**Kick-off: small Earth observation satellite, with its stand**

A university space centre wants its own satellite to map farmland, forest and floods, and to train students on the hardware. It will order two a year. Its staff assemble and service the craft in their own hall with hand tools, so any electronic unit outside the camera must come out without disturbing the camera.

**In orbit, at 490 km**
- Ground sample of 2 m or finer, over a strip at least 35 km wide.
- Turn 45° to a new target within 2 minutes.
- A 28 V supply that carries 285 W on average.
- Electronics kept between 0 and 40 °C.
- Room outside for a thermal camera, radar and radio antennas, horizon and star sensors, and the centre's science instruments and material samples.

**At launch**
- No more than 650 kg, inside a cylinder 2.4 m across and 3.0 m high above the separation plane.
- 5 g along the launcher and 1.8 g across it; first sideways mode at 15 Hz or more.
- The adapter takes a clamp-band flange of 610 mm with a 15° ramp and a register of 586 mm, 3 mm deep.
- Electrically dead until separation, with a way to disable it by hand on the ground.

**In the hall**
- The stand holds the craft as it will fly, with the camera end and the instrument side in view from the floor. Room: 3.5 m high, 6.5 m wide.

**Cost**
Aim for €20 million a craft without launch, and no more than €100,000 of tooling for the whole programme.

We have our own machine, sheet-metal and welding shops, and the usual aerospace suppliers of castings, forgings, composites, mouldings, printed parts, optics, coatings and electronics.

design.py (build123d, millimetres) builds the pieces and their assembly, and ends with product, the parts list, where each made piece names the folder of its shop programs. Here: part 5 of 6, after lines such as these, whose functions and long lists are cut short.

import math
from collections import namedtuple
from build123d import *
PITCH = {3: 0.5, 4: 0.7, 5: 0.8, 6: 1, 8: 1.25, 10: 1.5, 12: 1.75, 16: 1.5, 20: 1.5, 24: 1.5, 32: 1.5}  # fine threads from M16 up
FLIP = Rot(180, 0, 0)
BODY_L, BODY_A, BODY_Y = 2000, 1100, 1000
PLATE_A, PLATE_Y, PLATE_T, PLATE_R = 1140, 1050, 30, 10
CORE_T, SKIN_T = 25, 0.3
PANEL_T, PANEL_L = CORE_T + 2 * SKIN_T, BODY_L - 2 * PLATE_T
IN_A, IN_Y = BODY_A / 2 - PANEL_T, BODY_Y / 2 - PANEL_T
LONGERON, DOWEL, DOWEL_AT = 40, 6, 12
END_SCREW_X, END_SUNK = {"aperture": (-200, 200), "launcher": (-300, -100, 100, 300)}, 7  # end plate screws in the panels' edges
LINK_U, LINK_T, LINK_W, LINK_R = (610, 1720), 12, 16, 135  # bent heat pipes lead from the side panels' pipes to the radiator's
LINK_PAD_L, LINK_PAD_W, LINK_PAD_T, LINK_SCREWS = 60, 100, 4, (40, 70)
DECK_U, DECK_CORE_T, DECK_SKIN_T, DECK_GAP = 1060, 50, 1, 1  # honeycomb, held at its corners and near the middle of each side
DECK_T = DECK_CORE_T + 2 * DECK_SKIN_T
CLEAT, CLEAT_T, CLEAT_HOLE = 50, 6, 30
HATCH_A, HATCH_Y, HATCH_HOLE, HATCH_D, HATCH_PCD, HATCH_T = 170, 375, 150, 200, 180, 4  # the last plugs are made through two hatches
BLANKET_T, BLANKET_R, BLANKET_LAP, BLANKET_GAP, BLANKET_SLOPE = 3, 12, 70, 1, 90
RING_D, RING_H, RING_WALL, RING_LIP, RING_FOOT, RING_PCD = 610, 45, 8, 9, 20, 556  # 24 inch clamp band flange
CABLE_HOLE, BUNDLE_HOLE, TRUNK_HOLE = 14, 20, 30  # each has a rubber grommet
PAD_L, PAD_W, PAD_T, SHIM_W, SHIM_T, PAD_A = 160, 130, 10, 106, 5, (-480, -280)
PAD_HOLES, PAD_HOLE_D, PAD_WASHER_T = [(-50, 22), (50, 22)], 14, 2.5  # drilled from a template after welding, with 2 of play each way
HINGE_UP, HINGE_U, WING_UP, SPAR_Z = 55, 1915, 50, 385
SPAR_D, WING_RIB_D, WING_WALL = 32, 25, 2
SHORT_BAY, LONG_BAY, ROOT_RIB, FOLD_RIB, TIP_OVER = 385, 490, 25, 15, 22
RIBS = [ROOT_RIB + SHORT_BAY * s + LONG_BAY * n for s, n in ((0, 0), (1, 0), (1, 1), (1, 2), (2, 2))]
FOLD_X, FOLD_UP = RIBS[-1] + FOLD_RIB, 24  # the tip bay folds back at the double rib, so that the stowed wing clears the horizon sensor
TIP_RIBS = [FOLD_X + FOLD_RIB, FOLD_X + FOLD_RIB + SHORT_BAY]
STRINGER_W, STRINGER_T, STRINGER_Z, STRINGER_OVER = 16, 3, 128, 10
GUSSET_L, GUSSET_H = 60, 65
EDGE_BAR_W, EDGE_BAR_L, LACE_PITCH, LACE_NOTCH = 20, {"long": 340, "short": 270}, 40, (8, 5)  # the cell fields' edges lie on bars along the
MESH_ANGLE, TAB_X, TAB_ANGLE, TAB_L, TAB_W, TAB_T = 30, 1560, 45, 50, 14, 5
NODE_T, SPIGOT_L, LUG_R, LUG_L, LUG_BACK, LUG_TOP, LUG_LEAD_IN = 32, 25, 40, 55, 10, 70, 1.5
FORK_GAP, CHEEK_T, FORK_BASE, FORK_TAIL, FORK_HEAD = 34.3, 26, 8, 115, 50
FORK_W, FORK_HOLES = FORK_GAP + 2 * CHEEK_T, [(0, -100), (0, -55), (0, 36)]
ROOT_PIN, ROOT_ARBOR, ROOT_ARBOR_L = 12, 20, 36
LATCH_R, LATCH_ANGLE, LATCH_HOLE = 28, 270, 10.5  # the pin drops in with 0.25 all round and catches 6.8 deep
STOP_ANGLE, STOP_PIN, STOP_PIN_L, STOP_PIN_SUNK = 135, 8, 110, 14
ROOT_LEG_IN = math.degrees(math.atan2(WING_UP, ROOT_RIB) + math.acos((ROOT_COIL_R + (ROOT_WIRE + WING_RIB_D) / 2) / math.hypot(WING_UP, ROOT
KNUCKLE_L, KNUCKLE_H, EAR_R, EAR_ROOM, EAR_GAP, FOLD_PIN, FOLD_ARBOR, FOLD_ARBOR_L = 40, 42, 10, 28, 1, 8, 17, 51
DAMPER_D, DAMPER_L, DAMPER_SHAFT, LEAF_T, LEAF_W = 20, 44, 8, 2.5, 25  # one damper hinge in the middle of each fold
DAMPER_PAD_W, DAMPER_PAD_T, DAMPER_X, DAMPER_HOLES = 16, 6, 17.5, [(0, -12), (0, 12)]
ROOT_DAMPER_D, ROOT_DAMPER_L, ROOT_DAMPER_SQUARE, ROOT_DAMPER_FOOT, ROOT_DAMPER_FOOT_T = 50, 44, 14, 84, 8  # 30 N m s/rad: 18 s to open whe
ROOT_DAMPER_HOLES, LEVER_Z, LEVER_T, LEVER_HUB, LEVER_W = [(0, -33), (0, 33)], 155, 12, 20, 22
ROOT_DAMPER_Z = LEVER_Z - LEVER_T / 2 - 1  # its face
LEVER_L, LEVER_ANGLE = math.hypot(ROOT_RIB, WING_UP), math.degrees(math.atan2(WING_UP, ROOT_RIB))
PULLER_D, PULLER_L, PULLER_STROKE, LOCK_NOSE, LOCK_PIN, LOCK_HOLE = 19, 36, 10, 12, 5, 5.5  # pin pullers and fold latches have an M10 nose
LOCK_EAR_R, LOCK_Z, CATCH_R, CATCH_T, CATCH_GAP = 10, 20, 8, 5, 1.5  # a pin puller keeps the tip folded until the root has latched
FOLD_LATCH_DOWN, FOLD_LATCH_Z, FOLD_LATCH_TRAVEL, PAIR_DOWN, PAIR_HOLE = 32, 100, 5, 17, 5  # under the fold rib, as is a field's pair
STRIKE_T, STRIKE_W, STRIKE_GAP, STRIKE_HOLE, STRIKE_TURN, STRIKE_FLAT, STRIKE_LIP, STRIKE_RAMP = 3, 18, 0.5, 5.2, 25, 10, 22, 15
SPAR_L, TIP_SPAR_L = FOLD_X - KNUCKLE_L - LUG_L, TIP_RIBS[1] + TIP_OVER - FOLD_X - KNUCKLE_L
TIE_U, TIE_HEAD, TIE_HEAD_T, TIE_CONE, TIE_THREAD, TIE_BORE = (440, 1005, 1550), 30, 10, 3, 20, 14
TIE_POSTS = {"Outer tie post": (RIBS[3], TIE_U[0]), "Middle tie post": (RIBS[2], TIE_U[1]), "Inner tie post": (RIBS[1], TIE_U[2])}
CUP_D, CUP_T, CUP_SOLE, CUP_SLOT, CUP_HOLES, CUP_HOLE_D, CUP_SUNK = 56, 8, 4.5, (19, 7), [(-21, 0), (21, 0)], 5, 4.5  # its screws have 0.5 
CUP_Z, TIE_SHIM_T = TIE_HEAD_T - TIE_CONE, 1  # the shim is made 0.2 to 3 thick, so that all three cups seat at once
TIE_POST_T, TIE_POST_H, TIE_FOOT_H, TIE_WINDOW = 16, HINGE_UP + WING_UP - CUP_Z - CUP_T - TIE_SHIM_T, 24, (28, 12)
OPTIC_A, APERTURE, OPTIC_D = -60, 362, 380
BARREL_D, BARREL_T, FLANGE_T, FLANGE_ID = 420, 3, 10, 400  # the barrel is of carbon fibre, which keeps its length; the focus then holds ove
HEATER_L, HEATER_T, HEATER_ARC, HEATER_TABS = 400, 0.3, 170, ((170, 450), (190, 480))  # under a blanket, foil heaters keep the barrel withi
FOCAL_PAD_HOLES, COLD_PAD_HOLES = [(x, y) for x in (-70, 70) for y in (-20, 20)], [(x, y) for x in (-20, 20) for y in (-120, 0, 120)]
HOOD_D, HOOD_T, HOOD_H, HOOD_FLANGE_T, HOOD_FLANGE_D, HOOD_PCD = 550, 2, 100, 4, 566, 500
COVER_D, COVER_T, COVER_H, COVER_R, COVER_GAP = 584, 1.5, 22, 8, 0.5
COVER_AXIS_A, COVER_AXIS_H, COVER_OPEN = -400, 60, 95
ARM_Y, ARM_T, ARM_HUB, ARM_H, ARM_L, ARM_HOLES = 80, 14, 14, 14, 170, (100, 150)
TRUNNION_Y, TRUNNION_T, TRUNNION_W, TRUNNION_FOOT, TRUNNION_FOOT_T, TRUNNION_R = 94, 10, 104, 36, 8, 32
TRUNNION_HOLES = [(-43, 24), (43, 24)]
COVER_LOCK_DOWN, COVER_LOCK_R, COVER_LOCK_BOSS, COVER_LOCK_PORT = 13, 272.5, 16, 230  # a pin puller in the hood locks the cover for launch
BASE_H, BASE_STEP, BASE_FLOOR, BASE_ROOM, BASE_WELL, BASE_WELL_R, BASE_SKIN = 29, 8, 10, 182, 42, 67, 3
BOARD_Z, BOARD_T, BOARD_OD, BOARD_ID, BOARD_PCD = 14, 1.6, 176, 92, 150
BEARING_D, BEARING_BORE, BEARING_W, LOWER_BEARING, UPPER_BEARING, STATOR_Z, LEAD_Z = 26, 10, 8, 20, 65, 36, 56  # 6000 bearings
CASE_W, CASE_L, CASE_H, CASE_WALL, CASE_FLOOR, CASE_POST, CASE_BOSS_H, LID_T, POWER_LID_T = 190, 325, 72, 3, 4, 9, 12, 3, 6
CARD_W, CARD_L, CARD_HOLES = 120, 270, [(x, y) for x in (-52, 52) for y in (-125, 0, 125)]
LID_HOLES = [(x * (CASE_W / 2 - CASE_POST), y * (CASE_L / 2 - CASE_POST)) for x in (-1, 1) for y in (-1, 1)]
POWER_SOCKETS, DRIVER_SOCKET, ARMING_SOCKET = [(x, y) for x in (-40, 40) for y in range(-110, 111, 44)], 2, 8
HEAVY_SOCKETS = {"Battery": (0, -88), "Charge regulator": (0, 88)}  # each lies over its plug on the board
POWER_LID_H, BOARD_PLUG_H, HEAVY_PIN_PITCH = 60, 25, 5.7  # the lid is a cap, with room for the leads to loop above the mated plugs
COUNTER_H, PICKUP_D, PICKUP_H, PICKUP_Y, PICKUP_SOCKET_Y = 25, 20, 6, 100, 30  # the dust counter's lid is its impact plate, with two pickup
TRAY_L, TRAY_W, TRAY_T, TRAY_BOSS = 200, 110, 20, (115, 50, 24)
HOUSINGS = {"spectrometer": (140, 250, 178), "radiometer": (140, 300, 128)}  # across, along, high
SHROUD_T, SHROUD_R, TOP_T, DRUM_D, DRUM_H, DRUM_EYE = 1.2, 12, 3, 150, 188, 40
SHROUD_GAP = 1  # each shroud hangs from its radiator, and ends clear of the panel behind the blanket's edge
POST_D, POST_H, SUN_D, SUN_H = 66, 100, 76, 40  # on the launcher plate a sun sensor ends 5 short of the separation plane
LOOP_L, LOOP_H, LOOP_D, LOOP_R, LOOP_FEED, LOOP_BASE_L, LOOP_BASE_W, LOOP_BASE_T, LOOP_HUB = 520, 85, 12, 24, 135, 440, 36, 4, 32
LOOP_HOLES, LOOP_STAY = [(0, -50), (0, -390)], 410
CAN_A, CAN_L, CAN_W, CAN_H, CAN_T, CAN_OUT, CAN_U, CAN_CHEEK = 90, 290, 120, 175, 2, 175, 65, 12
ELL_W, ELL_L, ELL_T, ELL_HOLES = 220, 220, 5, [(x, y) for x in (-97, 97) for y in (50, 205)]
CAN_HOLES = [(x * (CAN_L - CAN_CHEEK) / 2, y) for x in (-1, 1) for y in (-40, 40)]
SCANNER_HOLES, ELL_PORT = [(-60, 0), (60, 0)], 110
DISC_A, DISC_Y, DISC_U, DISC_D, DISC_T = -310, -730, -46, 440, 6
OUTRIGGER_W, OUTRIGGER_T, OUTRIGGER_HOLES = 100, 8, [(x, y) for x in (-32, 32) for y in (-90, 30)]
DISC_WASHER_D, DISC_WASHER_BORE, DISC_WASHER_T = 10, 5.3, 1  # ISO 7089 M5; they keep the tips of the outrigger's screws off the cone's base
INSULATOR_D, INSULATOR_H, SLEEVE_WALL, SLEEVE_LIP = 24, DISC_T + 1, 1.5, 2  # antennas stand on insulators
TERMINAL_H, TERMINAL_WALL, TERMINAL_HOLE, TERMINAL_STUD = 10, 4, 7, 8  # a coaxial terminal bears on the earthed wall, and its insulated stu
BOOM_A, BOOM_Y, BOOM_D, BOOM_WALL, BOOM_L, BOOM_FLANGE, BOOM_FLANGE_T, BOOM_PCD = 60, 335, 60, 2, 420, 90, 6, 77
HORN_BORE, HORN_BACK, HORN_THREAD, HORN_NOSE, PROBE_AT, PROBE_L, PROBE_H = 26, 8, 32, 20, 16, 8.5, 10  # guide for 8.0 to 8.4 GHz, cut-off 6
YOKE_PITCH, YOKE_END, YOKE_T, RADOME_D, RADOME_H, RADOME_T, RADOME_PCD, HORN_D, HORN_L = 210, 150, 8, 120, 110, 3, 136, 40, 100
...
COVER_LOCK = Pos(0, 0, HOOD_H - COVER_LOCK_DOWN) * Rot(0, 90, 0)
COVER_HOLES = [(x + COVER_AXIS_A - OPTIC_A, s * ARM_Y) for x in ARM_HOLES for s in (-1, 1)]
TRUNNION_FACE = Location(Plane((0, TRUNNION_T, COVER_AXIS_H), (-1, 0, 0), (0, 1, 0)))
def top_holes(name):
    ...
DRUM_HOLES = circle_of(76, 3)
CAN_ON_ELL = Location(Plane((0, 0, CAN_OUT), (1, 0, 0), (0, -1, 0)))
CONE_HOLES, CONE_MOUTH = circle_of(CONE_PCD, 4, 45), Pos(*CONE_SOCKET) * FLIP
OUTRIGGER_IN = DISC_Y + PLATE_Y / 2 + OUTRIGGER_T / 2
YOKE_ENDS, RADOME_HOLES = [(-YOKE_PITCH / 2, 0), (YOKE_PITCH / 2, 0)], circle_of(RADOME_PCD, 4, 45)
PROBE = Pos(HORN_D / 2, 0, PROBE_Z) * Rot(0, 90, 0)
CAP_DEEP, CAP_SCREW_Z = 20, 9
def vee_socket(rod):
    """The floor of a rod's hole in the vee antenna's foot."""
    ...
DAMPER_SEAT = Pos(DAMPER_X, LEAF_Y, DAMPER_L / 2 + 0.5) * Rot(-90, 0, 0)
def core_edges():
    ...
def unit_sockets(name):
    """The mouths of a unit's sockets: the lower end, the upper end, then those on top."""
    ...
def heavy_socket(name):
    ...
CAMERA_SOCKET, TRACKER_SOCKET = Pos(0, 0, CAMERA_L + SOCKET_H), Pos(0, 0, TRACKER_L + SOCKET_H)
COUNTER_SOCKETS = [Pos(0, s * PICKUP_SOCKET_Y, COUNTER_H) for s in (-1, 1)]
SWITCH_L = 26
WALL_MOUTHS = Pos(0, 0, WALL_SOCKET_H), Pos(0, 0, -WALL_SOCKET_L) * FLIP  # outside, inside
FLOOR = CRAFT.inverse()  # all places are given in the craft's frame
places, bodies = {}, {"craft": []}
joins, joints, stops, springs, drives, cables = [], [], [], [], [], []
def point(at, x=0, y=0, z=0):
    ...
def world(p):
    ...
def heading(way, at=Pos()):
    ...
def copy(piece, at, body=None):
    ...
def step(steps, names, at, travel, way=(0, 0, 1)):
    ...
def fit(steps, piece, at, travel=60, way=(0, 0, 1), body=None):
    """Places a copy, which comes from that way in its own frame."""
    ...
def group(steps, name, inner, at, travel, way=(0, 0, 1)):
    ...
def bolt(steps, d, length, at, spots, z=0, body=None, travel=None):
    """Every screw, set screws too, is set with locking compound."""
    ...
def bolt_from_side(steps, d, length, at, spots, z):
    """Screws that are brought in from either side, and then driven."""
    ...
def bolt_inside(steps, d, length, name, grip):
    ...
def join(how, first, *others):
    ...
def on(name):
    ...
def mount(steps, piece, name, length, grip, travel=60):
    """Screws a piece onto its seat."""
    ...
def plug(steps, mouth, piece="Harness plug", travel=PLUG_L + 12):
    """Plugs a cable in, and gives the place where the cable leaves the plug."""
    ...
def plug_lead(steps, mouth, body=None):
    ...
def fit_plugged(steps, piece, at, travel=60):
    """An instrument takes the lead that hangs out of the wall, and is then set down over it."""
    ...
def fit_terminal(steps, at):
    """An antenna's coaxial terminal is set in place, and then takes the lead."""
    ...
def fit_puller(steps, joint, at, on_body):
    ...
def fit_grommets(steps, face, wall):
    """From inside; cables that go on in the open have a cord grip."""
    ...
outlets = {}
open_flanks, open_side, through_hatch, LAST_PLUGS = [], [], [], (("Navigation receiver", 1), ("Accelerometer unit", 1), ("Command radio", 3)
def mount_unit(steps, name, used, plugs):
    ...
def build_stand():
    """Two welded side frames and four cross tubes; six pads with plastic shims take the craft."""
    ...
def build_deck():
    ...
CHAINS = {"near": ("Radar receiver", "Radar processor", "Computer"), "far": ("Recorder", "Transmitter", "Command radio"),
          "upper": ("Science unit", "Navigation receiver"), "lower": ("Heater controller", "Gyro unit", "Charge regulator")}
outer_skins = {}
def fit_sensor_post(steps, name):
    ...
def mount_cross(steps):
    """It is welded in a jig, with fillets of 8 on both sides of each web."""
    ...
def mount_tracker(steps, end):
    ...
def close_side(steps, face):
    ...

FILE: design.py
def build_body():
    steps, lid = [], []
    plates = {"aperture": fit(steps, "Aperture plate", FACE["aperture"])}
    fit_grommets(steps, "aperture", plates["aperture"])
    mount(steps, "Thermal camera", "thermal camera", 16, EAR_T)
    outlets["thermal camera"] = plug(steps, on("thermal camera") * CAMERA_SOCKET)
    posts = corners(2 * IN_A - LONGERON, 2 * IN_Y - LONGERON)
    cleats = []
    for k, corner in enumerate(LONGERONS):
        inner = []
        bar = fit(inner, "Longeron", corner)
        for u, way in ((PLATE_T - 8, -1), (BODY_L - PLATE_T - 12, 1)):
            join("press", bar, fit(inner, "Frame dowel", corner * Pos(DOWEL_AT, DOWEL_AT, u), 20, (0, 0, way)))
        cleats.append(corner * Pos(-LONGERON / 2, 0, DECK_U) * Rot(0, 180, 0))
        fit(inner, "Deck cleat", cleats[-1], way=(1, 0, 0))
        bolt(inner, 6, 16, cleats[-1] * Location(Plane.YZ), [(0, CLEAT_HOLE)], CLEAT_T)
        group(steps, f"longeron {k + 1}", inner, corner, 40)
    bolt(steps, 10, 35, FACE["aperture"], posts, -11)
    group(steps, "deck", build_deck(), Pos(), BODY_L)
    for cleat in cleats:
        bolt(steps, 6, 16, cleat, [(CLEAT_HOLE, 0)], CLEAT_T)
    plates["launcher"] = fit(lid, "Launcher plate", FACE["launcher"])
    mount_cross(lid)
    mount_unit(lid, "Release driver", (), lid)
    fit(lid, "Separation switch", on("separation switch"), 90)
    outlets["separation switch"] = plug_lead(lid, on("separation switch") * Pos(0, 0, SWITCH_L))
    fit(lid, "Sun sensor", on("top sun sensor"), 20)
    fit(lid, "Wall socket", on("umbilical"), 40)
    outlets["umbilical"] = plug(lid, on("umbilical") * WALL_MOUTHS[1])
    for end in TRACKERS:
        mount_tracker(lid, end)
    group(steps, "launcher plate", lid, Pos(), 300)
    bolt(steps, 10, 35, FACE["launcher"], posts, -11)
    close_side(steps, "lower")
    saddle_screws = [copy("Screw M5x14", on("cold pad") * Pos(x, y, LINK_PAD_T)) for x, y in COLD_PAD_HOLES]
    steps.append({"put": saddle_screws, "path": [heading((LONGERON + 20, 0, 0)), heading((0, BODY_Y / 2 + 100, 0))]})  # from the open far side
    for side, sign in SIDES.items():
        for u in LINK_U:
            link = copy("Link pipe", Pos(-IN_A, sign * IN_Y, u) * Rot(90 + 90 * sign, 0, 0))
            steps.append({"put": [link], "path": [heading((LONGERON + 5, 0, 0)), heading((0, sign * 400, 0))]})
            for k in (0, 1):
                bolt_inside(steps, 5, 14, f"{side} link {u} pad {k}", LINK_PAD_T)
    steps += open_flanks
    for side in SIDES:
        close_side(steps, side)
        for name in [f"{side} link {u} pad {k}" for u in LINK_U for k in (2, 3)]:
            bolt_inside(steps, 5, 14, name, LINK_PAD_T)
    fit_sensor_post(steps, "end sun sensor")
    steps += open_side
    close_side(steps, "upper")
    steps += through_hatch
    for face in CHAINS:
        for x in END_SCREW_X["launcher"]:
            fit(steps, "Panel shim", FACE[face] * Pos(x, BODY_L - PLATE_T, -PANEL_T / 2) * Rot(90, 0, 0), 40, (0, 1, 0))
    for face in plates:
        bolt(steps, 6, 35, FACE[face], end_screws(face), -END_SUNK)
    for face in (*CHAINS, *plates):  # held by tape along their edges
        join("glue", fit(steps, f"{face.capitalize()} blanket", FACE[face], 200), {**outer_skins, **plates}[face])
    join("glue", fit(steps, "Ring blanket", FACE["launcher"], 100), plates["launcher"])
    for k in range(len(BUTTONS)):
        fit(steps, "Blanket button", on(f"button {k}") * Pos(0, 0, BLANKET_T), 20)
    for side in SIDES:
        mount(steps, "Hatch cover", f"{side} hatch", 14, HATCH_T)
    mount(steps, "Launcher ring", "ring", 35, RING_FOOT)
    return steps


def fit_long_faces(steps):
    at = on("dust counter")
    mount(steps, "Instrument case", "dust counter", 14, CASE_FLOOR)
    fit_plugged(steps, "Dust counter", at * Pos(0, 0, CASE_BOSS_H), 90)
    bolt(steps, 3, 8, at, CARD_HOLES, CASE_BOSS_H + BOARD_T)
    outlets["pickups"], lid = [plug_lead(steps, at * Pos(0, 0, CASE_BOSS_H) * mouth) for mouth in COUNTER_SOCKETS], []
    join("glue", fit(lid, "Case lid", at * Pos(0, 0, CASE_H)), *[fit(lid, "Impact pickup", at * Pos(0, s * PICKUP_Y, CASE_H) * FLIP, 20) for s in (-1, 1)])
    group(steps, "impact plate", lid, at, 60)
    bolt(steps, 4, 12, at, LID_HOLES, CASE_H + LID_T)
    mount(steps, "Sample tray", "sample tray", 25, TRAY_T - 6)
    for name, unit, high, holes in (("spectrometer", "Mass spectrometer", HOUSINGS["spectrometer"][2], top_holes("spectrometer")),
                                    ("radiometer", "Radiometer", HOUSINGS["radiometer"][2], top_holes("radiometer")), ("drum", "Gas analyser", DRUM_H, DRUM_HOLES)):
        fit_plugged(steps, unit, on(name))
        bolt(steps, 5, 16, on(name), SEATS[name].holes, EAR_T)
        housing = []  # stitch-welded from inside, and then painted
        wall = fit(housing, f"{name.capitalize()} shroud", on(name) * Pos(0, 0, SHROUD_GAP))
        join("weld", wall, fit(housing, f"{name.capitalize()} radiator", on(name) * Pos(0, 0, high)))
        group(steps, f"{name} housing", housing, on(name), high + 10)
        bolt(steps, 4, 12, on(name), holes, high + TOP_T)
    loop, at = [], on("loop")
    wire = fit(loop, "Loop wire", at)
    feed = fit(loop, "Loop feed", at * Pos(0, -LOOP_FEED), LOOP_L, (0, -1, 0))
    base = fit(loop, "Loop base", at, way=(0, 0, -1))
    join("weld", base, wire)
    join("weld", wire, feed)
    join("glue", fit(loop, "Loop stay", at * Pos(0, -LOOP_STAY), LOOP_L - LOOP_STAY + 20, (0, -1, 0)), base, wire)
    fit(loop, "Loop insulator", at * Pos(0, -LOOP_FEED, LOOP_BASE_T), 40, (1, 0, 0))
    outlets["loop"] = fit_terminal(loop, at * Pos(0, -LOOP_FEED) * FLIP)
    group(steps, "loop antenna", loop, at, 40)
    bolt(steps, 5, 14, at, LOOP_HOLES, LOOP_BASE_T)
    for side, sign in SIDES.items():
        bracket = mount(steps, "Sensor bracket", f"{side} can", 16, ELL_T)
        can, hood = on(f"{side} can") * CAN_ON_ELL * Rot(0, 0, 90 + 90 * sign), []
        join("press", fit(steps, f"Grommet {CABLE_HOLE}x{ELL_T}", can * Pos(0, 0, -ELL_T) * FLIP, 20), bracket)
        fit(steps, "Horizon scanner", can)
        bolt(steps, 5, 14, can * FLIP, SCANNER_HOLES, ELL_T)
        outlets[f"{side} scanner"] = plug_lead(steps, can * FLIP)
        shell = fit(hood, "Sensor hood", can)
        join("weld", shell, *[fit(hood, "Sensor cheek", can * Pos(s * (CAN_L - CAN_CHEEK) / 2, 0), way=(s, 0, 0)) for s in (-1, 1)])
        group(steps, f"{side} sensor hood", hood, can, CAN_H + 10)
        bolt(steps, 5, 14, can * FLIP, CAN_HOLES, ELL_T)
    for name in ("long rail", "cross rail", "side rail"):
        mount(steps, "Sample rail", name, 40, 28, 35)


COVER_AXIS = FACE["aperture"] * Pos(COVER_AXIS_A, 0, COVER_AXIS_H) * Rot(90, 0, 0)
COVER_MOTOR = on("far trunnion") * TRUNNION_FACE * Rot(0, 180, 0)
YOKE = on("boom") * Pos(0, 0, BOOM_L + 2 * BOOM_FLANGE_T)
DISC = FACE["aperture"] * Pos(DISC_A, -DISC_Y, -DISC_U)

def fit_aperture_end(steps):
    hood, at = [], on("hood")
    lock, base = at * Pos(0, 0, HOOD_FLANGE_T) * COVER_LOCK * Pos(0, 0, COVER_LOCK_R), fit(hood, "Hood flange", at)
    join("weld", fit(hood, "Hood", at * Pos(0, 0, HOOD_FLANGE_T)), base, fit(hood, "Cover lock boss", lock, 20))
    group(steps, "hood", hood, at, 40)
    bolt(steps, 5, 14, at, SEATS["hood"].holes, HOOD_FLANGE_T)
    fit_puller(steps, "cover lock", lock * FLIP, "craft")
    cover, inside = [], at * Pos(0, 0, HOOD_FLANGE_T + HOOD_H + COVER_GAP) * FLIP
    fit(cover, "Aperture cover", inside, body="cover")
    for s in (-1, 1):
        fit(cover, "Cover arm", COVER_AXIS * Pos(0, 0, s * ARM_Y), 80, (0, 1, 0), "cover")
    bolt(cover, 4, 8, inside, COVER_HOLES, body="cover")
    for side in SIDES:
        inner, foot = [], on(f"{side} trunnion")
        face = foot * TRUNNION_FACE * Rot(0, 180, 0)
        fit(inner, "Cover trunnion", foot)
        if side == "far":
            motor = [copy("Cover gearbox", face), copy("Cover motor", face), copy("Cover motor shaft", face, "cover")]
            step(inner, motor, face, 50, (0, 0, -1))
        else:
            fit(inner, "Cover pivot", face, 50, (0, 0, -1))
        bolt(inner, 5, 18, face, circle_of(PLANETARY_GEAR_MOTOR_PCD, 4, 45), TRUNNION_T)
        group(cover, f"{side} trunnion", inner, foot, 40, (0, 1, 0))
    fit(cover, "Set screw M5x8", COVER_AXIS * Pos(PLANETARY_GEAR_MOTOR_SHAFT / 2 - PLANETARY_GEAR_MOTOR_FLAT - 8, 0, ARM_Y) * Rot(0, -90, 0), 12, body="cover")
    group(steps, "cover", cover, at, 60)
    steps[-1]["aside"] = {bodies["cover lock"][0]: heading((0, 0, -PULLER_STROKE), lock)}
    for side in SIDES:
        bolt(steps, 6, 20, on(f"{side} trunnion"), TRUNNION_HOLES, TRUNNION_FOOT_T)
    joints.append({"name": "cover", "type": "hinge", "on": "craft", "moves": "cover", "at": world(point(COVER_AXIS)), "axis": heading((0, 0, 1), COVER_AXIS), "range": [0, COVER_OPEN],
                   "after": {"cover lock": PULLER_STROKE}})
    drives.append({"joint": "cover", "by": [motor[0], motor[2]], "rated": 10, "peak": 10, "speed": 140, "brake": True})

    boom, at = [], on("boom")
    pole = fit(boom, "Boom", at * Pos(0, 0, BOOM_FLANGE_T))
    join("glue", pole, fit(boom, "Boom flange", at, way=(0, 0, -1)), fit(boom, "Boom flange", YOKE * FLIP, way=(0, 0, -1)))
    for turn in (-90, 90):
        join("press", fit(boom, f"Grommet {CABLE_HOLE}x{ELL_T}", at * Pos(0, 0, BOOM_FLANGE_T + BOOM_PORT) * Rot(0, turn, 0) * Pos(0, 0, BOOM_D / 2), 20), pole)
    fit(boom, "Antenna yoke", YOKE)
    bolt_from_side(boom, 5, 14, YOKE * FLIP, SEATS["boom"].holes, BOOM_FLANGE_T)
    for x, y in YOKE_ENDS:
        horn, guide = YOKE * Pos(x, y) * FLIP * Rot(0, 0, 180 * (x > 0)), []
        fit(guide, "Antenna horn", horn)
        fit(guide, "Coax probe", horn * PROBE, 20)
        group(boom, f"horn {1 + (x > 0)}", guide, horn, 40)
        fit(boom, "Horn flare", YOKE * Pos(x, y, YOKE_T), 20)
        outlets[f"horn {1 + (x > 0)}"] = plug_lead(boom, horn * PROBE * Pos(0, 0, PROBE_H))
        fit(boom, "Radome", YOKE * Pos(x, y, YOKE_T), 80)
        bolt(boom, 4, 12, YOKE * Pos(x, y, YOKE_T), RADOME_HOLES, 4)
    group(steps, "boom", boom, at, 40)
    bolt_from_side(steps, 5, 16, at, SEATS["boom"].holes, BOOM_FLANGE_T)

    mount(steps, "Camera snout", "snout", 16, 6)
    cap = on("snout") * Pos(0, 0, SNOUT_L - CAP_DEEP)
    fit(steps, "Camera cap", cap)
    fit(steps, "Set screw M5x8", cap * Pos(SNOUT_D / 2 + 8, 0, CAP_SCREW_Z) * Rot(0, 90, 0), 12)

    vee, mast, at = [], [], on("vee")
    foot, ends = fit(vee, "Vee foot", at), {rod: at * vee_socket(rod) * Pos(0, 0, SLEEVE_LIP) for rod in VEE_RODS}
    cups = [fit(vee, f"{rod.capitalize()} insulator", at * vee_socket(rod), 40) for rod in VEE_RODS]
    pole = fit(mast, "Vee mast", ends["mast"])
    join("weld", pole, fit(mast, "Mast plug", ends["mast"], 20, (0, 0, -1)))
    join("glue", pole, fit(mast, "Mast cap", ends["mast"] * Pos(0, 0, VEE_RODS["mast"][1]), 20))
    group(vee, "mast", mast, ends["mast"], 40)
    for rod, cup, name in zip(VEE_RODS, cups, (pole, fit(vee, "Vee whip", ends["whip"], 40))):
        join("glue", cup, foot, name)
        outlets[rod] = fit_terminal(vee, at * vee_socket(rod) * Pos(0, 0, -TERMINAL_WALL) * FLIP)
    group(steps, "vee antenna", vee, at, 40)
    bolt(steps, 5, 18, at, SEATS["vee"].holes, 8)

    cone = []
    fit(cone, "Antenna disc", DISC * Pos(0, 0, -DISC_T))
    fit(cone, "Antenna cone", DISC, 30)
    bolt(cone, 5, 14, DISC * FLIP, CONE_HOLES, DISC_T)
    fit(cone, "Outrigger", DISC, way=(0, 0, -1))
    spots = [(x, -y) for x, y in OUTRIGGER_HOLES]
    step(cone, [copy("Disc washer", DISC * FLIP * Pos(x, y, DISC_T + OUTRIGGER_T)) for x, y in spots], DISC * FLIP, 10)
    bolt(cone, 5, 14, DISC * FLIP, spots, DISC_T + OUTRIGGER_T + DISC_WASHER_T)
    fit(cone, "Antenna feed", DISC * FLIP * Pos(0, 0, INSULATOR_H), 20)
    outlets["cone"] = plug_lead(cone, DISC * CONE_MOUTH)
    group(steps, "cone antenna", cone, DISC, 60, (0, 1, 0))
    bolt(steps, 6, 20, DISC * Location(Plane((0, OUTRIGGER_IN + OUTRIGGER_T / 2, DISC_U - PLATE_T / 2), (1, 0, 0), (0, 1, 0))), [(x, 0) for x, _ in OUTRIGGER_HOLES[::2]])


WINGS = {side: Rot(0, 0, 90 - 90 * sign) * Location(Plane((0, BODY_Y / 2 + HINGE_UP, HINGE_U), (0, 1, 0), (1, 0, 0))) for side, sign in SIDES.items()}
DECKING = WING_UP + WING_RIB_D / 2  # stringers and gussets lie on the ribs
GUSSET_Z = SPAR_Z - math.sqrt((SPAR_D / 2) ** 2 - (WING_RIB_D / 2) ** 2)


def fold_side(wing, tip, z=0):
    """A place on the fold's axis, with x toward the tip bay or back toward the root."""
    return wing * Pos(FOLD_X, WING_UP + FOLD_UP, z) * Rot(0, 0 if tip else 180, 0)


def edge_bars(ribs_x):
    """The kind and the middle of each bay's edge bars. Those of the short bays lie next to their one gusset."""
    near = WING_RIB_D / 2 + GUSSET_L + 2 + EDGE_BAR_L["short"] / 2
    return [("long", (x0 + x1) / 2) if x1 - x0 == LONG_BAY else ("short", x0 + near if x1 == RIBS[-1] else x1 - near) for x0, x1 in zip(ribs_x, ribs_x[1:])]


def fold_latch(side):
    """The middle of the fold latch's ear, on the pin's axis; it is on the lower side of either wing."""
    return WINGS[side] * Pos(RIBS[-1], WING_UP - FOLD_LATCH_DOWN, -SIDES[side] * FOLD_LATCH_Z)


def build_wing_panel(side, body, tip):
    """A ladder of spars and ribs, welded in a jig, with stringers, edge bars and gussets on it, and the cell fields bonded to those."""
    steps, ribs_x, edges, wing, upper = [], TIP_RIBS if tip else RIBS, {}, WINGS[side], SIDES[side]
    rests, guides = [[] for _ in ribs_x[1:]], {}

    def on_rib(piece, k, z, turn=0):
        name = fit(steps, piece, wing * Pos(ribs_x[k], WING_UP, z) * Rot(0, 0, turn), 20, (0, -1 if "post" in piece else 1, 0), body)
        join("weld", name, ribs[k])
        return name

    def flat(x, z, up=0):
        return wing * Pos(x, DECKING + up, z) * Rot(-90, 0, 0)

    for s in (-1, 1):
        inner, fold = [], fold_side(wing, tip, s * SPAR_Z)
        start = wing * Location(Plane((FOLD_X + KNUCKLE_L if tip else LUG_L, WING_UP, s * SPAR_Z), (0, 0, -s), (1, 0, 0)))
        pole = fit(inner, "Tip spar" if tip else "Wing spar", start, body=body)
        knuckle = fit(inner, "Fold knuckle", fold, 40, (-1, 0, 0), body)
        lug = None if tip else fit(inner, "Root lug", wing * Pos(0, 0, s * SPAR_Z), 40, (-1, 0, 0), body)
        join("weld", pole, *filter(None, (knuckle, lug)))
        edges[s] = inner, pole, knuckle, lug, fold, start
    group(steps, f"{body} edge 1", edges[-1][0], wing, 40)
    ribs = [fit(steps, "Wing rib", wing * Pos(x, WING_UP, -SPAR_Z), 30, body=body) for x in ribs_x]
    group(steps, f"{body} edge 2", edges[1][0], wing, 30)
    bars = [fit(steps, "Tip stringer" if tip else "Wing stringer", flat((ribs_x[0] + ribs_x[-1]) / 2, s * STRINGER_Z), 20, body=body) for s in (-1, 1)]
    join("weld", fit(steps, "Damper pad", fold_side(wing, tip) * DAMPER_SEAT * Pos(0, 0, -DAMPER_PAD_T), 20, body=body), ribs[0 if tip else -1])
    for s, (_, pole, knuckle, lug, _, _) in edges.items():
        for rib, holder in zip(ribs, (knuckle, pole) if tip else (lug, pole, pole, pole, knuckle)):
            join("weld", rib, holder, bars[s > 0])
        for x, rib in list(zip(ribs_x, ribs))[1:None if tip else -1]:
            at = flat(x, s * GUSSET_Z) * Rot(0, 0, 90 - 90 * s)
            turn = tip and s > 0
            plate = fit(steps, "Corner gusset" if tip else "Rib gusset", at * Pos(0, 0, STRINGER_T) * Rot(0, 180, 0) if turn else at, 20, (0, 0, -1 if turn else 1), body)
            join("weld", plate, rib, pole)
        for rest, (kind, x) in zip(rests, edge_bars(ribs_x)):
            rest.append(fit(steps, f"{kind.capitalize()} edge bar", flat(x, s * GUSSET_Z) * Rot(0, 0, 90 - 90 * s), 20, body=body))
            join("weld", rest[-1], pole)
    if tip:
        on_rib("Tip catch", 1, upper * (LOCK_NOSE / 2 + CATCH_GAP + CATCH_T / 2 - LOCK_Z))
        strike = fit(steps, "Fold strike", fold_latch(side) * Pos(0, 0, LOCK_NOSE / 2 + STRIKE_GAP + STRIKE_T / 2) * Rot(0, 0, -STRIKE_TURN), 20, (0, -1, 0), body)
        join("weld", strike, ribs[0])
    else:
        on_rib("Damper lever", 0, upper * LEVER_Z, LEVER_ANGLE + 90)
        on_rib("Tip lock ear", 3, -upper * LOCK_Z)
        guides[on_rib("Fold latch ear", 4, -upper * FOLD_LATCH_Z, 180)] = RIBS[4], LOCK_NOSE / 2 - upper * FOLD_LATCH_Z
        for name, (x, _) in TIE_POSTS.items():
            guides[on_rib(name, RIBS.index(x), 0)] = x, TIE_POST_T / 2
        tab = wing * Location(Plane((TAB_X, WING_UP, upper * SPAR_Z), (0, 0, -1), (1, 0, 0))) * Rot(0, 0, upper * TAB_ANGLE)
        join("weld", edges[upper][1], fit(steps, "Spar tab", tab, 20, (0, 1, 0), body))
    for s, (_, pole, knuckle, lug, fold, start) in edges.items():
        join("press", knuckle, fit(steps, "Fold bush", fold * Pos(0, 0, 2), 20, body=body))
        for node, x in ((knuckle, TIP_RIBS[0] if tip else RIBS[-1]), (lug, ROOT_RIB))[:2 - tip]:
            join("glue", fit(steps, "Node plug", wing * Pos(x, WING_UP, s * (SPAR_Z + NODE_T / 2)) * Rot(90 - 90 * s, 0, 0), 20, body=body), node)
        if tip:
            join("glue", pole, fit(steps, "Spar cap", start * Pos(0, 0, TIP_SPAR_L), 20, body=body))
        else:
            bush = "Plain root bush" if s == upper else "Root bush"  # without flanges, the upper lug floats 1.15 each way in its fork
            join("press", lug, *[fit(steps, bush, wing * Pos(0, 0, s * SPAR_Z) * turn * Pos(0, 0, NODE_T / 2), 12, body=body) for turn in (Pos(), FLIP)])
    for guide, (x, z) in guides.items():
        join("press", guide, fit(steps, "Pair sleeve", wing * Pos(x, WING_UP - PAIR_DOWN, z) * FLIP, 20, body=body))
    for _, u in () if tip else TIE_POSTS.values():
        cup = wing * Pos(HINGE_U - u, CUP_Z - HINGE_UP) * Rot(-90, 0, 0)
        fit(steps, "Tie shim", cup * Pos(0, 0, CUP_T), 20, (0, 0, -1), body)
        fit(steps, "Tie cup", cup, 20, (0, 0, -1), body)
        bolt(steps, 4, 12, cup * FLIP, CUP_HOLES, -CUP_SUNK, body)
    for x0, x1, rest in zip(ribs_x, ribs_x[1:], rests):
        join("glue", fit(steps, "Long cell field" if x1 - x0 == LONG_BAY else "Short cell field", flat((x0 + x1) / 2, 0, STRINGER_T), 20, body=body), *bars, *rest)
    return steps, edges


def fit_hinge_pin(steps, kind, at, s, width, arbor, winding, turn, ends, body):
    """The spring, on the inboard side of the hinge at s, the pin through it, and the clip, on the outboard side."""
    _, pitch, wound, _ = winding
    seat_at = at * Pos(0, 0, -s * (width + arbor) / 2 - pitch * wound / 720) * Rot(0, 0, turn)
    spring = fit(steps, f"{kind} spring", seat_at, 60, (0, 0, -s), body)
    _, first, last = spring_line(*winding)
    springs.append({"copy": spring, "from": [ends[0], world(point(seat_at, *first))], "to": [ends[1], world(point(seat_at, *last))]})
    head = at * Pos(0, 0, -s * width / 2) * Rot(90 + 90 * s, 0, 0)
    fit(steps, f"{kind} pin", head, width + arbor + 15, body=body)
    fit(steps, f"{kind} clip", head * Pos(0, 0, -width - (1.35 if kind == "Root" else 0.95)) * Rot(0, 0, 180 if kind == "Root" else 90 * s), 20, (-1, 0, 0), body)


def fit_wing(steps, side):
    wing, body, tip = WINGS[side], f"{side} wing", f"{side} tip"
    panel, edges = build_wing_panel(side, body, False)
    flap, tip_edges = build_wing_panel(side, tip, True)
    group(panel, tip, flap, wing, 60, (1, 1, 0))
    panel[-1]["turn"] = {"at": world(point(fold_side(wing, True))), "axis": heading((0, 0, 1), wing), "angle": 90}  # half folded, its strike clears the rib
    for s in (-1, 1):
        fit_hinge_pin(panel, "Fold", wing * Pos(FOLD_X, WING_UP + FOLD_UP, s * SPAR_Z), s, NODE_T, FOLD_ARBOR_L, FOLD_WINDING, 270, (body, tip), body)
        fit(steps, "Root fork", wing * Pos(0, 0, s * SPAR_Z), 60, (1, 0, 0))
    step(panel, [copy("Damper body", fold_side(wing, False), body), copy("Damper rotor", fold_side(wing, True), tip)], wing, 40, (0, 1, 0))
    for half in (body, tip):
        bolt(panel, 4, 8, fold_side(wing, half == tip) * DAMPER_SEAT, DAMPER_HOLES, LEAF_T, half)
    lock, catch, upper = f"{side} tip lock", f"{side} fold latch", SIDES[side]
    fit_puller(panel, lock, wing * Pos(RIBS[3], WING_UP + FOLD_UP, -upper * (LOCK_Z + LOCK_NOSE / 2)) * Rot(90 + 90 * upper, 0, 0), body)
    nose = fold_latch(side) * Pos(0, 0, -LOCK_NOSE / 2) * FLIP
    fold_plunger = [copy("Fold latch body", nose, body), copy("Fold latch pin", nose, catch)]
    step(panel, fold_plunger, nose, 20)
    joints.append({"name": catch, "type": "slide", "on": body, "moves": catch, "at": world(point(nose)), "axis": heading((0, 0, 1), nose), "range": [0, FOLD_LATCH_TRAVEL]})
    damper = wing * Pos(0, 0, upper * ROOT_DAMPER_Z)
    outward, lever = Rot(90 - 90 * upper, 0, 0), Rot(0, 0, LEVER_ANGLE)
    step(panel, [copy("Root damper body", damper * outward), copy("Root damper rotor", damper * lever * outward, body)], damper * outward, 20, (0, 0, -1))
    fit(panel, "Set screw M5x8", wing * lever * Pos(-ROOT_DAMPER_SQUARE / 2 - 8, 0, upper * LEVER_Z) * Rot(0, -90, 0), 12, body=body)
    for k in range(2):
        bolt(steps, 8, 25, on(f"{side} fork {k}"), FORK_HOLES, FORK_BASE)
    group(steps, body, panel, wing, 100, (1, 0, 0))
    latches = {}
    for k, s in enumerate((-1, 1)):
        at, fork, latch = wing * Pos(0, 0, s * SPAR_Z), f"Root fork-{len(places['Root fork']) - 1 + k}", f"{side} latch {k + 1}"
        inward = Rot(90 + 90 * s, 0, 0)
        peg = fit(steps, "Stop pin", at * Pos(*circle_of(2 * LATCH_R, 1, STOP_ANGLE)[0], s * (FORK_W / 2 - STOP_PIN_SUNK)) * inward, FORK_W)
        join("press", fork, peg)
        fit_hinge_pin(steps, "Root", at, s, FORK_W, ROOT_ARBOR_L, ROOT_WINDING, ROOT_LEG_IN, (body, "craft"), None)
        axis = at * Pos(*circle_of(2 * LATCH_R, 1, LATCH_ANGLE)[0]) * inward
        outer = axis * FLIP * Pos(0, 0, FORK_W / 2) * Rot(0, 0, -90 * s)
        plunger = [copy("Latch body", outer), copy("Latch pin", outer, latch)]
        step(steps, plunger, outer, 45)
        outlets[latch] = plug_lead(steps, outer * INDEX_PLUNGER_SOCKET)
        joints.append({"name": latch, "type": "slide", "on": "craft", "moves": latch, "at": world(point(outer)), "axis": heading((0, 0, 1), outer), "range": [0, INDEX_PLUNGER_TRAVEL]})
        latches[latch] = INDEX_PLUNGER_TRAVEL
    bolt(steps, 6, 20, on(f"{side} damper"), ROOT_DAMPER_HOLES, ROOT_DAMPER_FOOT_T)
    outlets[body] = plug(steps, on(f"{side} feeder") * WALL_MOUTHS[0])
    axis = heading((0, 0, 1), wing)  # on the stand a wing is lifted by a cord in its tab, and its latches carry its 80 N m
    freed = {catch: FOLD_LATCH_TRAVEL, lock: PULLER_STROKE}
    joints.append({"name": body, "type": "hinge", "on": "craft", "moves": body, "at": world(point(wing)), "axis": axis, "range": [-90, 0], "after": {**latches, **freed, tip: 180},
                   "holds_by": [plunger[1], edges[1][3]]})
    joints.append({"name": tip, "type": "hinge", "on": body, "moves": tip, "at": world(point(wing, FOLD_X, WING_UP + FOLD_UP)), "axis": axis, "range": [0, 180], "after": freed,
                   "holds_by": [fold_plunger[1], f"Fold strike-{len(places['Fold strike'])}"]})
    stops.extend({"joint": body, "at": angle, "between": [edges[1][3], peg]} for angle in (-90, 0))
    stops.extend({"joint": tip, "at": angle, "between": [tip_edges[1][2], edges[1][2]]} for angle in (0, 180))


def build():
    steps, pads = build_stand()
    craft = build_body()
    fit_long_faces(craft)
    fit_aperture_end(craft)
    group(steps, "craft", craft, FLOOR, 900)
    for at in pads:
        step(steps, [copy("Pad washer", at * Pos(x, y, SHIM_T + PAD_T)) for x, y in PAD_HOLES], at, 300)
        bolt(steps, 10, 35, at, PAD_HOLES, SHIM_T + PAD_T + PAD_WASHER_T, travel=300)
    for side in SIDES:
        fit_wing(steps, side)
    plug(steps, on("arming") * WALL_MOUTHS[0], "Arming link")
    return steps



BUS_D, FEEDER_D, DATA_D, LEAD_D, LINK_D, CORE_D, PAIR_D, LACE_D, BEND = 10, 8, 7, 5, 6, 3, 3, 2, 3.5  # cable diameters, CORE_D of one core of 12 AWG; bend radius in diameters
PAIR_ASIDE, LINK_LOOP = 4, 45  # in a wing's cord grip; the slack under the power lid
WING_CORDS = [(-PAIR_ASIDE, 0, PAIR_D), (PAIR_ASIDE, 0, PAIR_D)]
JACKET, OUTDOOR, AMBER, HEAVY = "#e6e0cc plastic", "black rubber", "#8a6c34 plastic", "#c8641e plastic"


def rounded(points, d, body):
    """The points and directions of a cable that runs straight from corner to corner and bends round each."""
    points = [Vector(p) for p in points]
    ways = [(b - a).normalized() for a, b in zip(points, points[1:])]
    through = [(points[0], ways[0])]
    for corner, before, after in zip(points[1:], ways, ways[1:]):
        cut = BEND * d * math.tan(math.radians(before.get_angle(after)) / 2)
        through += [(corner - before * cut, before), (corner + after * cut, after)]
    return [[body, world(p), heading(way)] for p, way in through + [(points[-1], ways[-1])]]


def cable(d, *points, finish=JACKET, body="craft", then=()):
    cables.append({"d": d, "finish": finish, "through": rounded(points, d, body) + list(then)})


def from_plug(plug_end, reach, u):
    """A cable leaves a plug, and after this reach turns along the body to the height u."""
    turn = point(plug_end, z=reach)
    return point(plug_end), turn, (turn.X, turn.Y, u)


def to_port(name, wall_gap, depth=0):
    """A lead comes along the wall, and goes out through the seat's hole to what stands on it."""
    at = on(name) * Pos(*(SEATS[name].ports or [(0, 0)])[0][:2])
    return point(at, z=-THICK[SEATS[name].face] - wall_gap), point(at, z=depth)


def lay_bus():
    """Power and data go from the power unit to the top of each chain of units, and on down from unit to unit."""
    power = outlets["power"]
    for chain in CHAINS.values():
        for low, high in zip(chain, chain[1:]):
            cable(BUS_D, point(outlets[low][1]), point(outlets[high][0]))

    def feed(socket, reach, u, corners_at, unit):
        top = point(outlets[unit][1])
        cable(BUS_D, *from_plug(power[socket], reach, u), *[(a, y, u) for a, y in corners_at], (top.X, top.Y, u), top)

    feed(5, 40, 1685, [], "Charge regulator")
    feed(4, 55, 1715, [(-380, 60), (-380, -400)], "Computer")
    feed(3, 70, 1745, [(-420, 60), (-420, -440), (450, -440)], "Navigation receiver")
    feed(11, 40, 1700, [(-302, 400)], "Command radio")
    feed(10, 55, 1745, [(-287, 440), (450, 440)], "Accelerometer unit")
    battery, charge = (point(outlets[f"{name} line"]) for name in HEAVY_SOCKETS)
    start = from_plug(outlets["heavy"]["Battery"], 85, 0)[:2]
    cable(BUS_D, *start, (start[1].X, battery.Y, start[1].Z), (battery.X, battery.Y, start[1].Z), battery, finish=HEAVY)
    cable(BUS_D, *from_plug(outlets["heavy"]["Charge regulator"], 40, 1700), (-340, 0, 1700), (charge.X, charge.Y, 1700), charge, finish=HEAVY)
    driver, switch_end, arming, umbilical = point(outlets["Release driver"][4]), *[point(outlets[name]) for name in ("separation switch", "arming", "umbilical")]
    cable(LINK_D, *from_plug(power[DRIVER_SOCKET], 90, 1692), (driver.X, driver.Y, 1692), driver)
    cable(LEAD_D, *from_plug(power[9], 70, 1715), (switch_end.X, switch_end.Y, 1715), switch_end)
    turn = point(power[ARMING_SOCKET], z=115)
    cable(LEAD_D, point(power[ARMING_SOCKET]), turn, (turn.X, arming.Y, arming.Z), arming)
    cable(FEEDER_D, *from_plug(outlets["Charge regulator"][3], 75, 1730), (umbilical.X, -100, 1730), (umbilical.X, umbilical.Y, 1730), umbilical)

    def service_loop(d, x, y, out_x, out_y):
        """From a socket in the power lid to its plug on the board, with slack to hold the lid up."""
        top, board = CASE_H + POWER_LID_H - POWER_LID_T - 2, CASE_BOSS_H + BOARD_T
        high, low = top - BEND * d, board + BOARD_PLUG_H + BEND * d
        cable(d, *[point(on("power unit"), *p) for p in ((x, y, top), (x, y, high), (x + out_x, y + out_y, high), (x + out_x, y + out_y, low), (x, y, low), (x, y, board))])

    for x, y in POWER_SOCKETS:
        service_loop(LINK_D, x, y, math.copysign(LINK_LOOP, x), 0)
    for x, y in HEAVY_SOCKETS.values():  # two cores to a pole, and the thermistor's pair
        for dx, dy in corners(2 * HEAVY_PIN_PITCH, HEAVY_PIN_PITCH):
            service_loop(CORE_D, x + dx, y + dy, 0, math.copysign(LINK_LOOP, dy))
        service_loop(LACE_D, x, y + HEAVY_PIN_PITCH / 2, 0, LINK_LOOP)


def lay_wheel_leads():
    low = DECK_U + DECK_T + 26
    ways = ((1, 7, 45, 1300, [(50, 405, low), (-460, 405, low), (-460, 405, 1300)]),
            (1, 6, 30, 1290, [(-500, 50, low), (-500, 50, 1290), (-500, 240, 1290)]),
            (-1, 0, 30, 1305, [(-445, -20, low), (-445, -20, 1305), (-445, 160, 1305)]),
            (-1, 1, 45, 1275, [(50, -405, low), (-465, -405, low), (-465, 10, low), (-465, 10, 1275), (-465, 160, 1275)]))
    for number, (side, socket, reach, u, way) in enumerate(ways, 1):
        end, at = outlets[f"wheel {number}"], on(f"wheel {number}") * WHEEL_ON_BRACKET
        under = point(end, z=30)
        aside = under + (point(at, y=-side * 140) - point(at))
        cable(LEAD_D, point(end), under, aside, *way, *from_plug(outlets["power"][socket], reach, u)[::-1])
        board, (motor, hall, supply) = BOARD_Z + BOARD_T, WHEEL_PLUGS.values()
        for d, *points in ((3.5, (-21.8, 0, LEAD_Z - 1.5), (*motor, LEAD_Z - 1.5), (*motor, board)),  # the three phases
                           (1.6, (21, 0, 50.5), (21, 0, 58), (8, 15, 58), (-10, 13, 58), (-15, 0, 58), (hall[0], 0, 58), (*hall, 45), (*hall, board)),  # the Hall sensors
                           (PAIR_D, (BASE_WELL_R, 0, POWER_LID_T + 2), (BASE_WELL_R, 0, 32), (*supply, 32), (*supply, board))):  # supply and data
            cable(d, *[point(at, *p) for p in points])

def lay_sensor_leads():
    def run(unit, socket, reach, u, *points, d=LEAD_D):
        cable(d, *from_plug(outlets[unit][2 + socket], reach, u), *points)

    def to_plug(end, reach):
        return point(end, z=reach), point(end)

    run("Science unit", 0, 30, 435, *to_port("spectrometer", 25, -LEAD_PLUG_L))
    run("Science unit", 1, 30, 450, (505, -20, 450), *to_port("radiometer", 20, -LEAD_PLUG_L))
    run("Science unit", 2, 30, 480, (505, 150, 480), *to_port("drum", 20, -LEAD_PLUG_L))
    run("Science unit", 3, 30, 495, (490, 40, 495), (490, 415, 495), *to_port("sensor post", 35, POST_H - 14))
    run("Navigation receiver", 0, 30, 1300, (449, -185, 1230), (449, -185, 1000), (505, -70, 900), *to_port("navigation antenna", 20, -14))
    run("Navigation receiver", 1, 30, 1310, (505, -265, 1250), *to_port("sun sensor", 20, -14))
    for k, rod in enumerate(VEE_RODS):  # a coaxial lead to each rod
        turn = point(outlets[rod], z=10)
        run("Radar receiver", 1 - k, 30, 80 + 15 * k, (turn.X, turn.Y, 80 + 15 * k), turn, point(outlets[rod]))
    tips = [point(on("vee") * vee_socket(rod), -math.copysign(d / 2, x), 0, length - 5) for rod, (d, length, x, _) in VEE_RODS.items()]
    cable(VEE_STAY_D, *tips, finish="white plastic")  # an insulating stay
    run("Radar processor", 1, 30, 657, (100, -450, 657), *to_port("dust counter", 24, CASE_BOSS_H - LEAD_PLUG_L))
    for end, s in zip(outlets["pickups"], (-1, 1)):  # each has slack to hold the lid up
        z = CASE_H - PICKUP_H / 2
        loop = (0, s * PICKUP_SOCKET_Y, z), (60, s * PICKUP_SOCKET_Y, z), (60, s * PICKUP_Y, z), (PICKUP_D / 2, s * PICKUP_Y, z)
        cable(PAIR_D, point(end), *[point(on("dust counter"), *p) for p in loop])
    feed, lead = point(outlets["cone"], z=45), point(on("cone lead"))
    cable(LEAD_D, *from_plug(outlets["Command radio"][2], 45, 1390), (lead.X, lead.Y, 1390), (lead.X, lead.Y, 110), (DISC_A, 250, 110), *to_port("disc lead", 20, 45)[1:], (feed.X, -545, feed.Z), feed,
          point(outlets["cone"]), finish=OUTDOOR)
    run("Command radio", 1, 30, 1380, (400, 0, 1260), (490, -215, 1190), (490, -215, 900), *to_plug(outlets["loop"], 25))
    for side, unit, u, way in (("near", "Radar processor", 620, [(50, -265, 620), (50, -440, 620), (50, -440, 240)]), ("far", "Recorder", 175, [])):
        turn = point(outlets[f"{side} scanner"], z=18)  # it keeps to the bracket's corner, clear of the stowed wing
        corner = turn.X, SIDES[side] * (BODY_Y / 2 + 25), turn.Z
        cable(LEAD_D, *from_plug(outlets[unit][2], 30, u), *way, *to_port(f"{side} can", 35, 25), corner, turn, point(outlets[f"{side} scanner"]), finish=OUTDOOR)
    cable(LEAD_D, *to_plug(outlets["Recorder"][5], 40)[::-1], *to_plug(outlets["thermal camera"], ROWS[0] - point(outlets["thermal camera"]).Z))
    run("Recorder", 1, 40, 680, *from_plug(outlets["Transmitter"][4], 60, 740)[::-1], d=DATA_D)
    run("Recorder", 2, 100, 975, *to_plug(outlets["Focal plane"][1], 40), d=DATA_D)
    for k, (x, _) in enumerate(YOKE_ENDS):
        lane = math.copysign(4, x)
        run("Transmitter", k, 40, 620 - 15 * k, point(on("boom"), lane, 0, 15 * k - 620), point(on("boom"), lane, 0, BOOM_FLANGE_T + BOOM_PORT), point(outlets[f"horn {k + 1}"]))
    run("Computer", 2, 55, 1340, *to_plug(outlets["Focal plane"][2], 250), d=FEEDER_D)
    run("Computer", 1, 75, 1630, (-400, -250, 1630), point(on("top sun sensor"), z=-14))
    for end, unit, socket in (("lower", "Computer", 0), ("upper", "Command radio", 2)):
        turn = point(outlets[f"{end} tracker"], z=25)
        run(unit, socket, 55, 1655, (turn.X, turn.Y, 1655), turn, point(outlets[f"{end} tracker"]))
    ends = {rod: on(rod) * Pos(0, 0, ROD_UP) * Rot(0, 90, 0) for rod in RODS}
    ends = {rod: min((at, at * FLIP), key=lambda e: (point(e, z=ROD_L / 2) - point(outlets["Gyro unit"][3])).length) * Pos(0, 0, ROD_L / 2) for rod, at in ends.items()}
    run("Gyro unit", 0, 30, 980, *from_plug(ends["rod a"], 25, 980)[::-1])
    run("Gyro unit", 1, 45, 965, (-300, -305, 965), *from_plug(ends["rod y"], 25, 965)[::-1])
    run("Gyro unit", 2, 25, 900, (-340, -40, 900), *to_plug(ends["rod u"], 40))
    run("Gyro unit", 3, 45, 140, (-300, -290, 140), (200, -290, 140), *to_port("end sun sensor", 60, POST_H - 14))
    port = on("cover lock lead")
    cable(PAIR_D, *from_plug(outlets["Heater controller"][2], 30, 60), (-300, -260, 60), (170, -260, 60), point(port, z=-60), point(port, z=30), point(outlets["cover lock"], z=12) + Vector(0, 0, 35),
          *to_plug(outlets["cover lock"], 12), finish=OUTDOOR)
    motor = point(COVER_MOTOR, z=-PLANETARY_GEAR_MOTOR_GEAR - PLANETARY_GEAR_MOTOR_CAN - PLANETARY_GEAR_MOTOR_ENC - PLANETARY_GEAR_MOTOR_PLUG)
    cable(6, *from_plug(outlets["Heater controller"][3], 30, 75), (-450, -200, 75), (-450, 260, 75), *to_port("cover lead", 45, COVER_AXIS_H), motor, finish=OUTDOOR)
    for k, (turn, u) in enumerate(HEATER_TABS):
        tab = Pos(OPTIC_A, 0, u) * Rot(0, 0, turn)
        run("Heater controller", 2, 30 + 8 * k, u, point(tab, BARREL_D / 2 + 40), point(tab, BARREL_D / 2 + HEATER_T), d=PAIR_D)


def lay_wing_leads(side, sign):
    wing, lower, body = WINGS[side], -sign, f"{side} wing"
    ties = [outlets[f"{side} tie {k + 1}"] for k in range(len(TIE_U))]
    for low, high in zip(ties, ties[1:]):
        cable(LEAD_D, point(low[0]), point(high[1]))
    release, latches = outlets["Release driver"][4 - 2 * sign], outlets["Release driver"][4 - sign]
    top, u = point(ties[-1][0]), 1640
    cable(LEAD_D, point(release), (point(release).X, point(release).Y, u), *[(0, -280, u)] * (side == "near"), (top.X, top.Y, u), top)
    port, inner, start = point(on(f"{side} wing lead")), outlets[f"{side} feeder"], point(latches)
    for k in (1, 2):
        end = outlets[f"{side} latch {k}"]
        a, u, turn = math.copysign(PAIR_ASIDE, point(end).X), 1720 + 8 * k, point(end, z=40)
        cable(PAIR_D, start, (start.X, start.Y, u), (a, sign * 300, u), (a, sign * 410, u), (a, sign * 410, port.Z), (a, sign * 515, port.Z), (turn.X, sign * 515, port.Z),
              turn, point(end), finish=OUTDOOR)
    turn = point(inner, z=40) + Vector(30, 0, -30)  # the tip lock's two cores go on in the feeder
    cable(PAIR_D, start, (start.X, start.Y, 1705), (turn.X, sign * 300, 1705), turn, point(inner))

    # The feeder has a plug on each side of the wall; it twists along the root axis, then follows the lower spar; a pair lies on a rib to each field
    under, lane, u, last = WING_UP - PAIR_DOWN, lower * (SPAR_Z - 25), 1670 + 10 * sign, RIBS[3] - 80
    start, turn = from_plug(outlets["Charge regulator"][3 + sign], 100 + 10 * sign, u), point(inner, z=50)
    cable(FEEDER_D, *start, (start[1].X, turn.Y, u), (start[1].X, turn.Y, turn.Z), turn, point(inner))
    on_wing = [point(wing, *p) for p in ((0, 0, lower * 200), (0, 0, lower * 235), (70, under, lower * 270), (130, under, lane), (last, under, lane))]
    cable(FEEDER_D, point(outlets[body]), point(outlets[body], z=34), point(wing, z=lower * 30), point(wing, z=lower * 90), finish=OUTDOOR, then=rounded(on_wing, FEEDER_D, body))

    def pair(*points, **more):
        cable(PAIR_D, *[point(wing, *p) for p in points], body=body, **more)

    back = DECKING + STRINGER_T
    for x in RIBS[1:]:
        first = [(x - 40, under, lane - lower * FEEDER_D / 2)] if x < last else [(last, under, lane - lower * 2), (x - 40, under, lane - lower * 4)][:1 + (x == RIBS[-1])]
        pair(*first, (x, under, lane * 0.9), (x, under, -lane * 0.7), (x - 40, under, -lane * 0.8), (x - 40, back, -lane * 0.8))
    for k, x in enumerate((55, 70)):  # the first field's thermistor and earth leads
        pair((170 + 20 * k, under, lane - lower * FEEDER_D / 2), (x, WING_UP + 5, lane * 0.8), (x, WING_UP + 5, -lane * (0.85 - k / 10)), (x, back, -lane * (0.9 - k / 10)), finish=AMBER)
    lock = wing.inverse() * outlets[f"{side} tip lock"]
    pair((last, under + 3, lane), (RIBS[3] - 30, WING_UP - 3, lower * 250), (RIBS[3] - 30, WING_UP - 3, lower * 105), point(lock, z=19), point(lock))

    # The tip's pair comes up between the two fold ribs, twists along the fold's axis, and goes down again to the tip's lower spar
    axis, low, corner = WING_UP + FOLD_UP, under - 6, TIP_RIBS[1] - 40
    tip = [point(wing, *p) for p in ((FOLD_X, axis, lower * 215), (FOLD_X, axis, lower * 200), (FOLD_X, low, lower * 200), (FOLD_X + 110, under, lane),
                                     (corner, under, lane), (corner, under, lane * 0.8), (corner, back, lane * 0.8))]
    pair((last, under, lane + lower * 2), (FOLD_X - 100, under, lane + lower * 2), (FOLD_X - 50, low, lane), (FOLD_X, low, lower * 300), (FOLD_X, axis, lower * 300), (FOLD_X, axis, lower * 280),
         then=rounded(tip, PAIR_D, f"{side} tip"))


def lace_wing(side):
    """The edge cord of each field's mesh goes round the spar, through the notches of the edge bar."""
    r, notch = (SPAR_D + LACE_D) / 2, math.degrees(math.acos((WING_RIB_D + STRINGER_T) / (SPAR_D + LACE_D)))
    for body, ribs_x in ((f"{side} wing", RIBS), (f"{side} tip", TIP_RIBS)):
        for kind, x in edge_bars(ribs_x):
            turns = EDGE_BAR_L[kind] // LACE_PITCH - 1
            for s in (-1, 1):
                spots = [WINGS[side] * Pos(x + (k / 6 - turns / 2) * LACE_PITCH, WING_UP, s * SPAR_Z) * Rot(60 * k - s * notch, 0, 0) for k in range(6 * turns + 1)]
                way = Vector(LACE_PITCH, 0, 2 * math.pi * r).normalized()
                cables.append({"d": LACE_D, "finish": OUTDOOR, "through": [[body, world(point(at, y=r)), heading(way, at)] for at in spots]})


def lay_harness():
    lay_bus()
    lay_wheel_leads()
    lay_sensor_leads()
    for side, sign in SIDES.items():
        lay_wing_leads(side, sign)
        lace_wing(side)


def thread(at, d, depth, male=False, pitch=None):
    """A thread from the place at, down its z."""
    return {"male": male, "d": d, "pitch": pitch or PITCH[d], "from": [round(v, 3) for v in point(at)], "to": [round(v, 3) for v in point(at, z=-depth)]}


def made(name, material, finish, **more):
    return {name: {"folder": name.lower().replace(" ", "_"), "material": material, "finish": finish, **more}}


def all_made(names, material, finish):
    return {key: entry for name in names for key, entry in made(name, material, finish).items()}


def bought(name, sold_as, material, finish, grams, threads=None, **more):
    return {name: {"bought": sold_as, "material": material, "finish": finish, "grams": grams, **({"threads": threads} if threads else {}), **more}}


def socket_threads(mouths, d=16):
    return [thread(mouth, d, SOCKET_H - 2) for mouth in mouths]


def lead_threads(*mouths):
    return [thread(mouth, 8, LEAD_SOCKET_DEEP, pitch=1) for mouth in mouths]


def unit_threads(name):
    heavy = socket_threads([heavy_socket(name)], HEAVY_THREAD) if name in HEAVY_SOCKETS else []
    return socket_threads(unit_sockets(name)) + heavy + [thread(Pos(x, y, UNITS[name][2]), 5, 12) for x, y in FOCAL_PAD_HOLES if name == "Focal plane"]


def blanket_entry(name, square_metres):
    return bought(f"{name} blanket", f"{BLANKET} ({name.lower()})", "PET", FILM, round(600 * square_metres, -1))


def core_entry(face):
    inserts = [thread(Pos(x, y, CORE_T), d, CORE_T) for x, y, d, _ in tapped_holes(face) if y < core_end(face)] + [thread(at, 6, 16) for at in core_edges()]
    grams = round(PANEL_W[face] * PANEL_L * CORE_T * 80e-6 + 25 * (len(inserts) + len(edge_holes(face))), -1)  # 80 kg/m3, and 25 g an insert with its potting
    return bought(f"{face.capitalize()} core", f"aluminium honeycomb core 25 mm, 80 kg/m3, cut to size, with potted inserts ({face})", "aluminium 5052-H32", "aluminium", grams, inserts)


AL, AL_SHEET, AL_HARD, STEEL, STAINLESS = "aluminium 6061-T6", "aluminium 5052-H32", "aluminium 7075-T6", "mild steel S235", "stainless steel 304"
BLACK, WHITE, BARE, FILM, FRAME, GOLD, HARD_COAT = "#242424 paint", "#ecece6 paint", "aluminium", "#2b2b29 plastic", "#2a2620 paint", "#b9a56a paint", "#3a3a38 anodised aluminium"
WHEEL_MOTOR, COVER_DRIVE = "frameless torque motor 50 x 8, bore 26, 0.25 N m, Hall sensors", "planetary gear motor 56 mm, 24 V, 30 rpm, 10 N m, with encoder and spring-applied brake"
PLUNGER = "index plunger M16x1.5, pin 10, travel 8, with rest position and sensor for the pin's position, 28 V"
FOLD_PLUNGER = "index plunger M10, pin 5, travel 5, 6 to 15 N, with rest position"
PULLER = "solenoid pin puller 19 x 36, nose M10, pin 5, stroke 10, 20 N, spring return, 28 V 0.7 A"
RELEASE = "hold-down release actuator with flange, worm gear motor, quarter-turn T-bolt with cam lift 2 and disc springs, 8 N m, 6 rpm, preload 2 kN, 28 V 15 W"
BLANKET = "tailored multilayer insulation blanket, 20 aluminised films with spacer nets under a black conductive cover, effective emittance 0.03, vented and earthed"
ROOT_DAMPER = "viscous vane damper 50 x 44 with foot, square shaft 14, 120 deg both ways, 30 N m s/rad, 80 N m"
DAMPER = "viscous damper hinge 20 x 89, 180 deg both ways, 1.5 N m at 20 rpm"
STUD = [thread(Pos(), 16, 14, True)]
SOLD_AS = {
    "Radar receiver": "P-band radar receiver 435 MHz with two inputs in antiphase, 28 V 40 W", "Radar processor": "radar signal processor, 28 V 30 W", "Computer": "on-board computer, two processors, CAN, 28 V 20 W",
    "Recorder": "image recorder 32 GB, 28 V 35 W", "Transmitter": "X-band transmitter 150 Mbit/s, 28 V 90 W", "Command radio": "command and telemetry radio with two antenna ports, 28 V 25 W",
    "Science unit": "science data unit, 28 V 20 W", "Navigation receiver": "satellite navigation receiver, 28 V 10 W", "Accelerometer unit": "micro-accelerometer and magnetometer unit, 28 V 8 W",
    "Heater controller": "thermal and mechanism controller with 24 V 5 A H-bridge, brake, solenoid and heater outputs, encoder and thermistor inputs, 28 V", "Gyro unit": "fibre-optic gyro unit with three torque rod drivers, 28 V 25 W",
    "Charge regulator": "two-channel solar charge regulator with blocking diodes, battery thermistor and ground supply inputs, 28 V 2 x 20 A", "Battery": "lithium-ion battery 28 V 100 Ah with protection and thermistor",
    "Focal plane": "focal plane unit, line sensors 160 mm with pixels of 8 um, filters, field flattener and focus stage of 8 mm, 28 V 45 W",
    "Release driver": "deployment driver with six 1.5 A motor H-bridges, two 1.5 A solenoid outputs and four latch sensor inputs, CAN, 28 V 1 W idle",
}
CELLS = "field of triple-junction GaAs cells on mesh, with cover glass"
BLANKET_AREAS = {"Near": 1.9, "Far": 2, "Upper": 2.1, "Lower": 1, "Aperture": 0.8, "Launcher": 0.8, "Ring": 0.22, "Barrel": 0.75}  # m2, of 600 g each


def copies(piece, shape):
    return [at * shape for at in places[piece]]


def both(joint, value):
    return {f"{side} {joint}": value for side in SIDES}


def root_latches(value):
    return {**both("latch 1", value), **both("latch 2", value)}


def t_bolts(angle):
    return {f"{side} tie {k + 1}": angle for side in SIDES for k in range(len(TIE_U))}


if __name__ == "__main__":
    order = build()
    lay_harness()
    assembly = Compound(children=[
        *copies("Stand sill", make_stand_sill()),  # Stand sill
        *copies("Rear foot", make_rear_foot()),  # Rear foot
        *copies("Stand post", make_stand_post()),  # Stand post
        *copies("Stand slope", make_stand_slope()),  # Stand slope
        *copies("Stand leg", make_stand_leg()),  # Stand leg
        *copies("Stand rail", make_stand_rail()),  # Stand rail
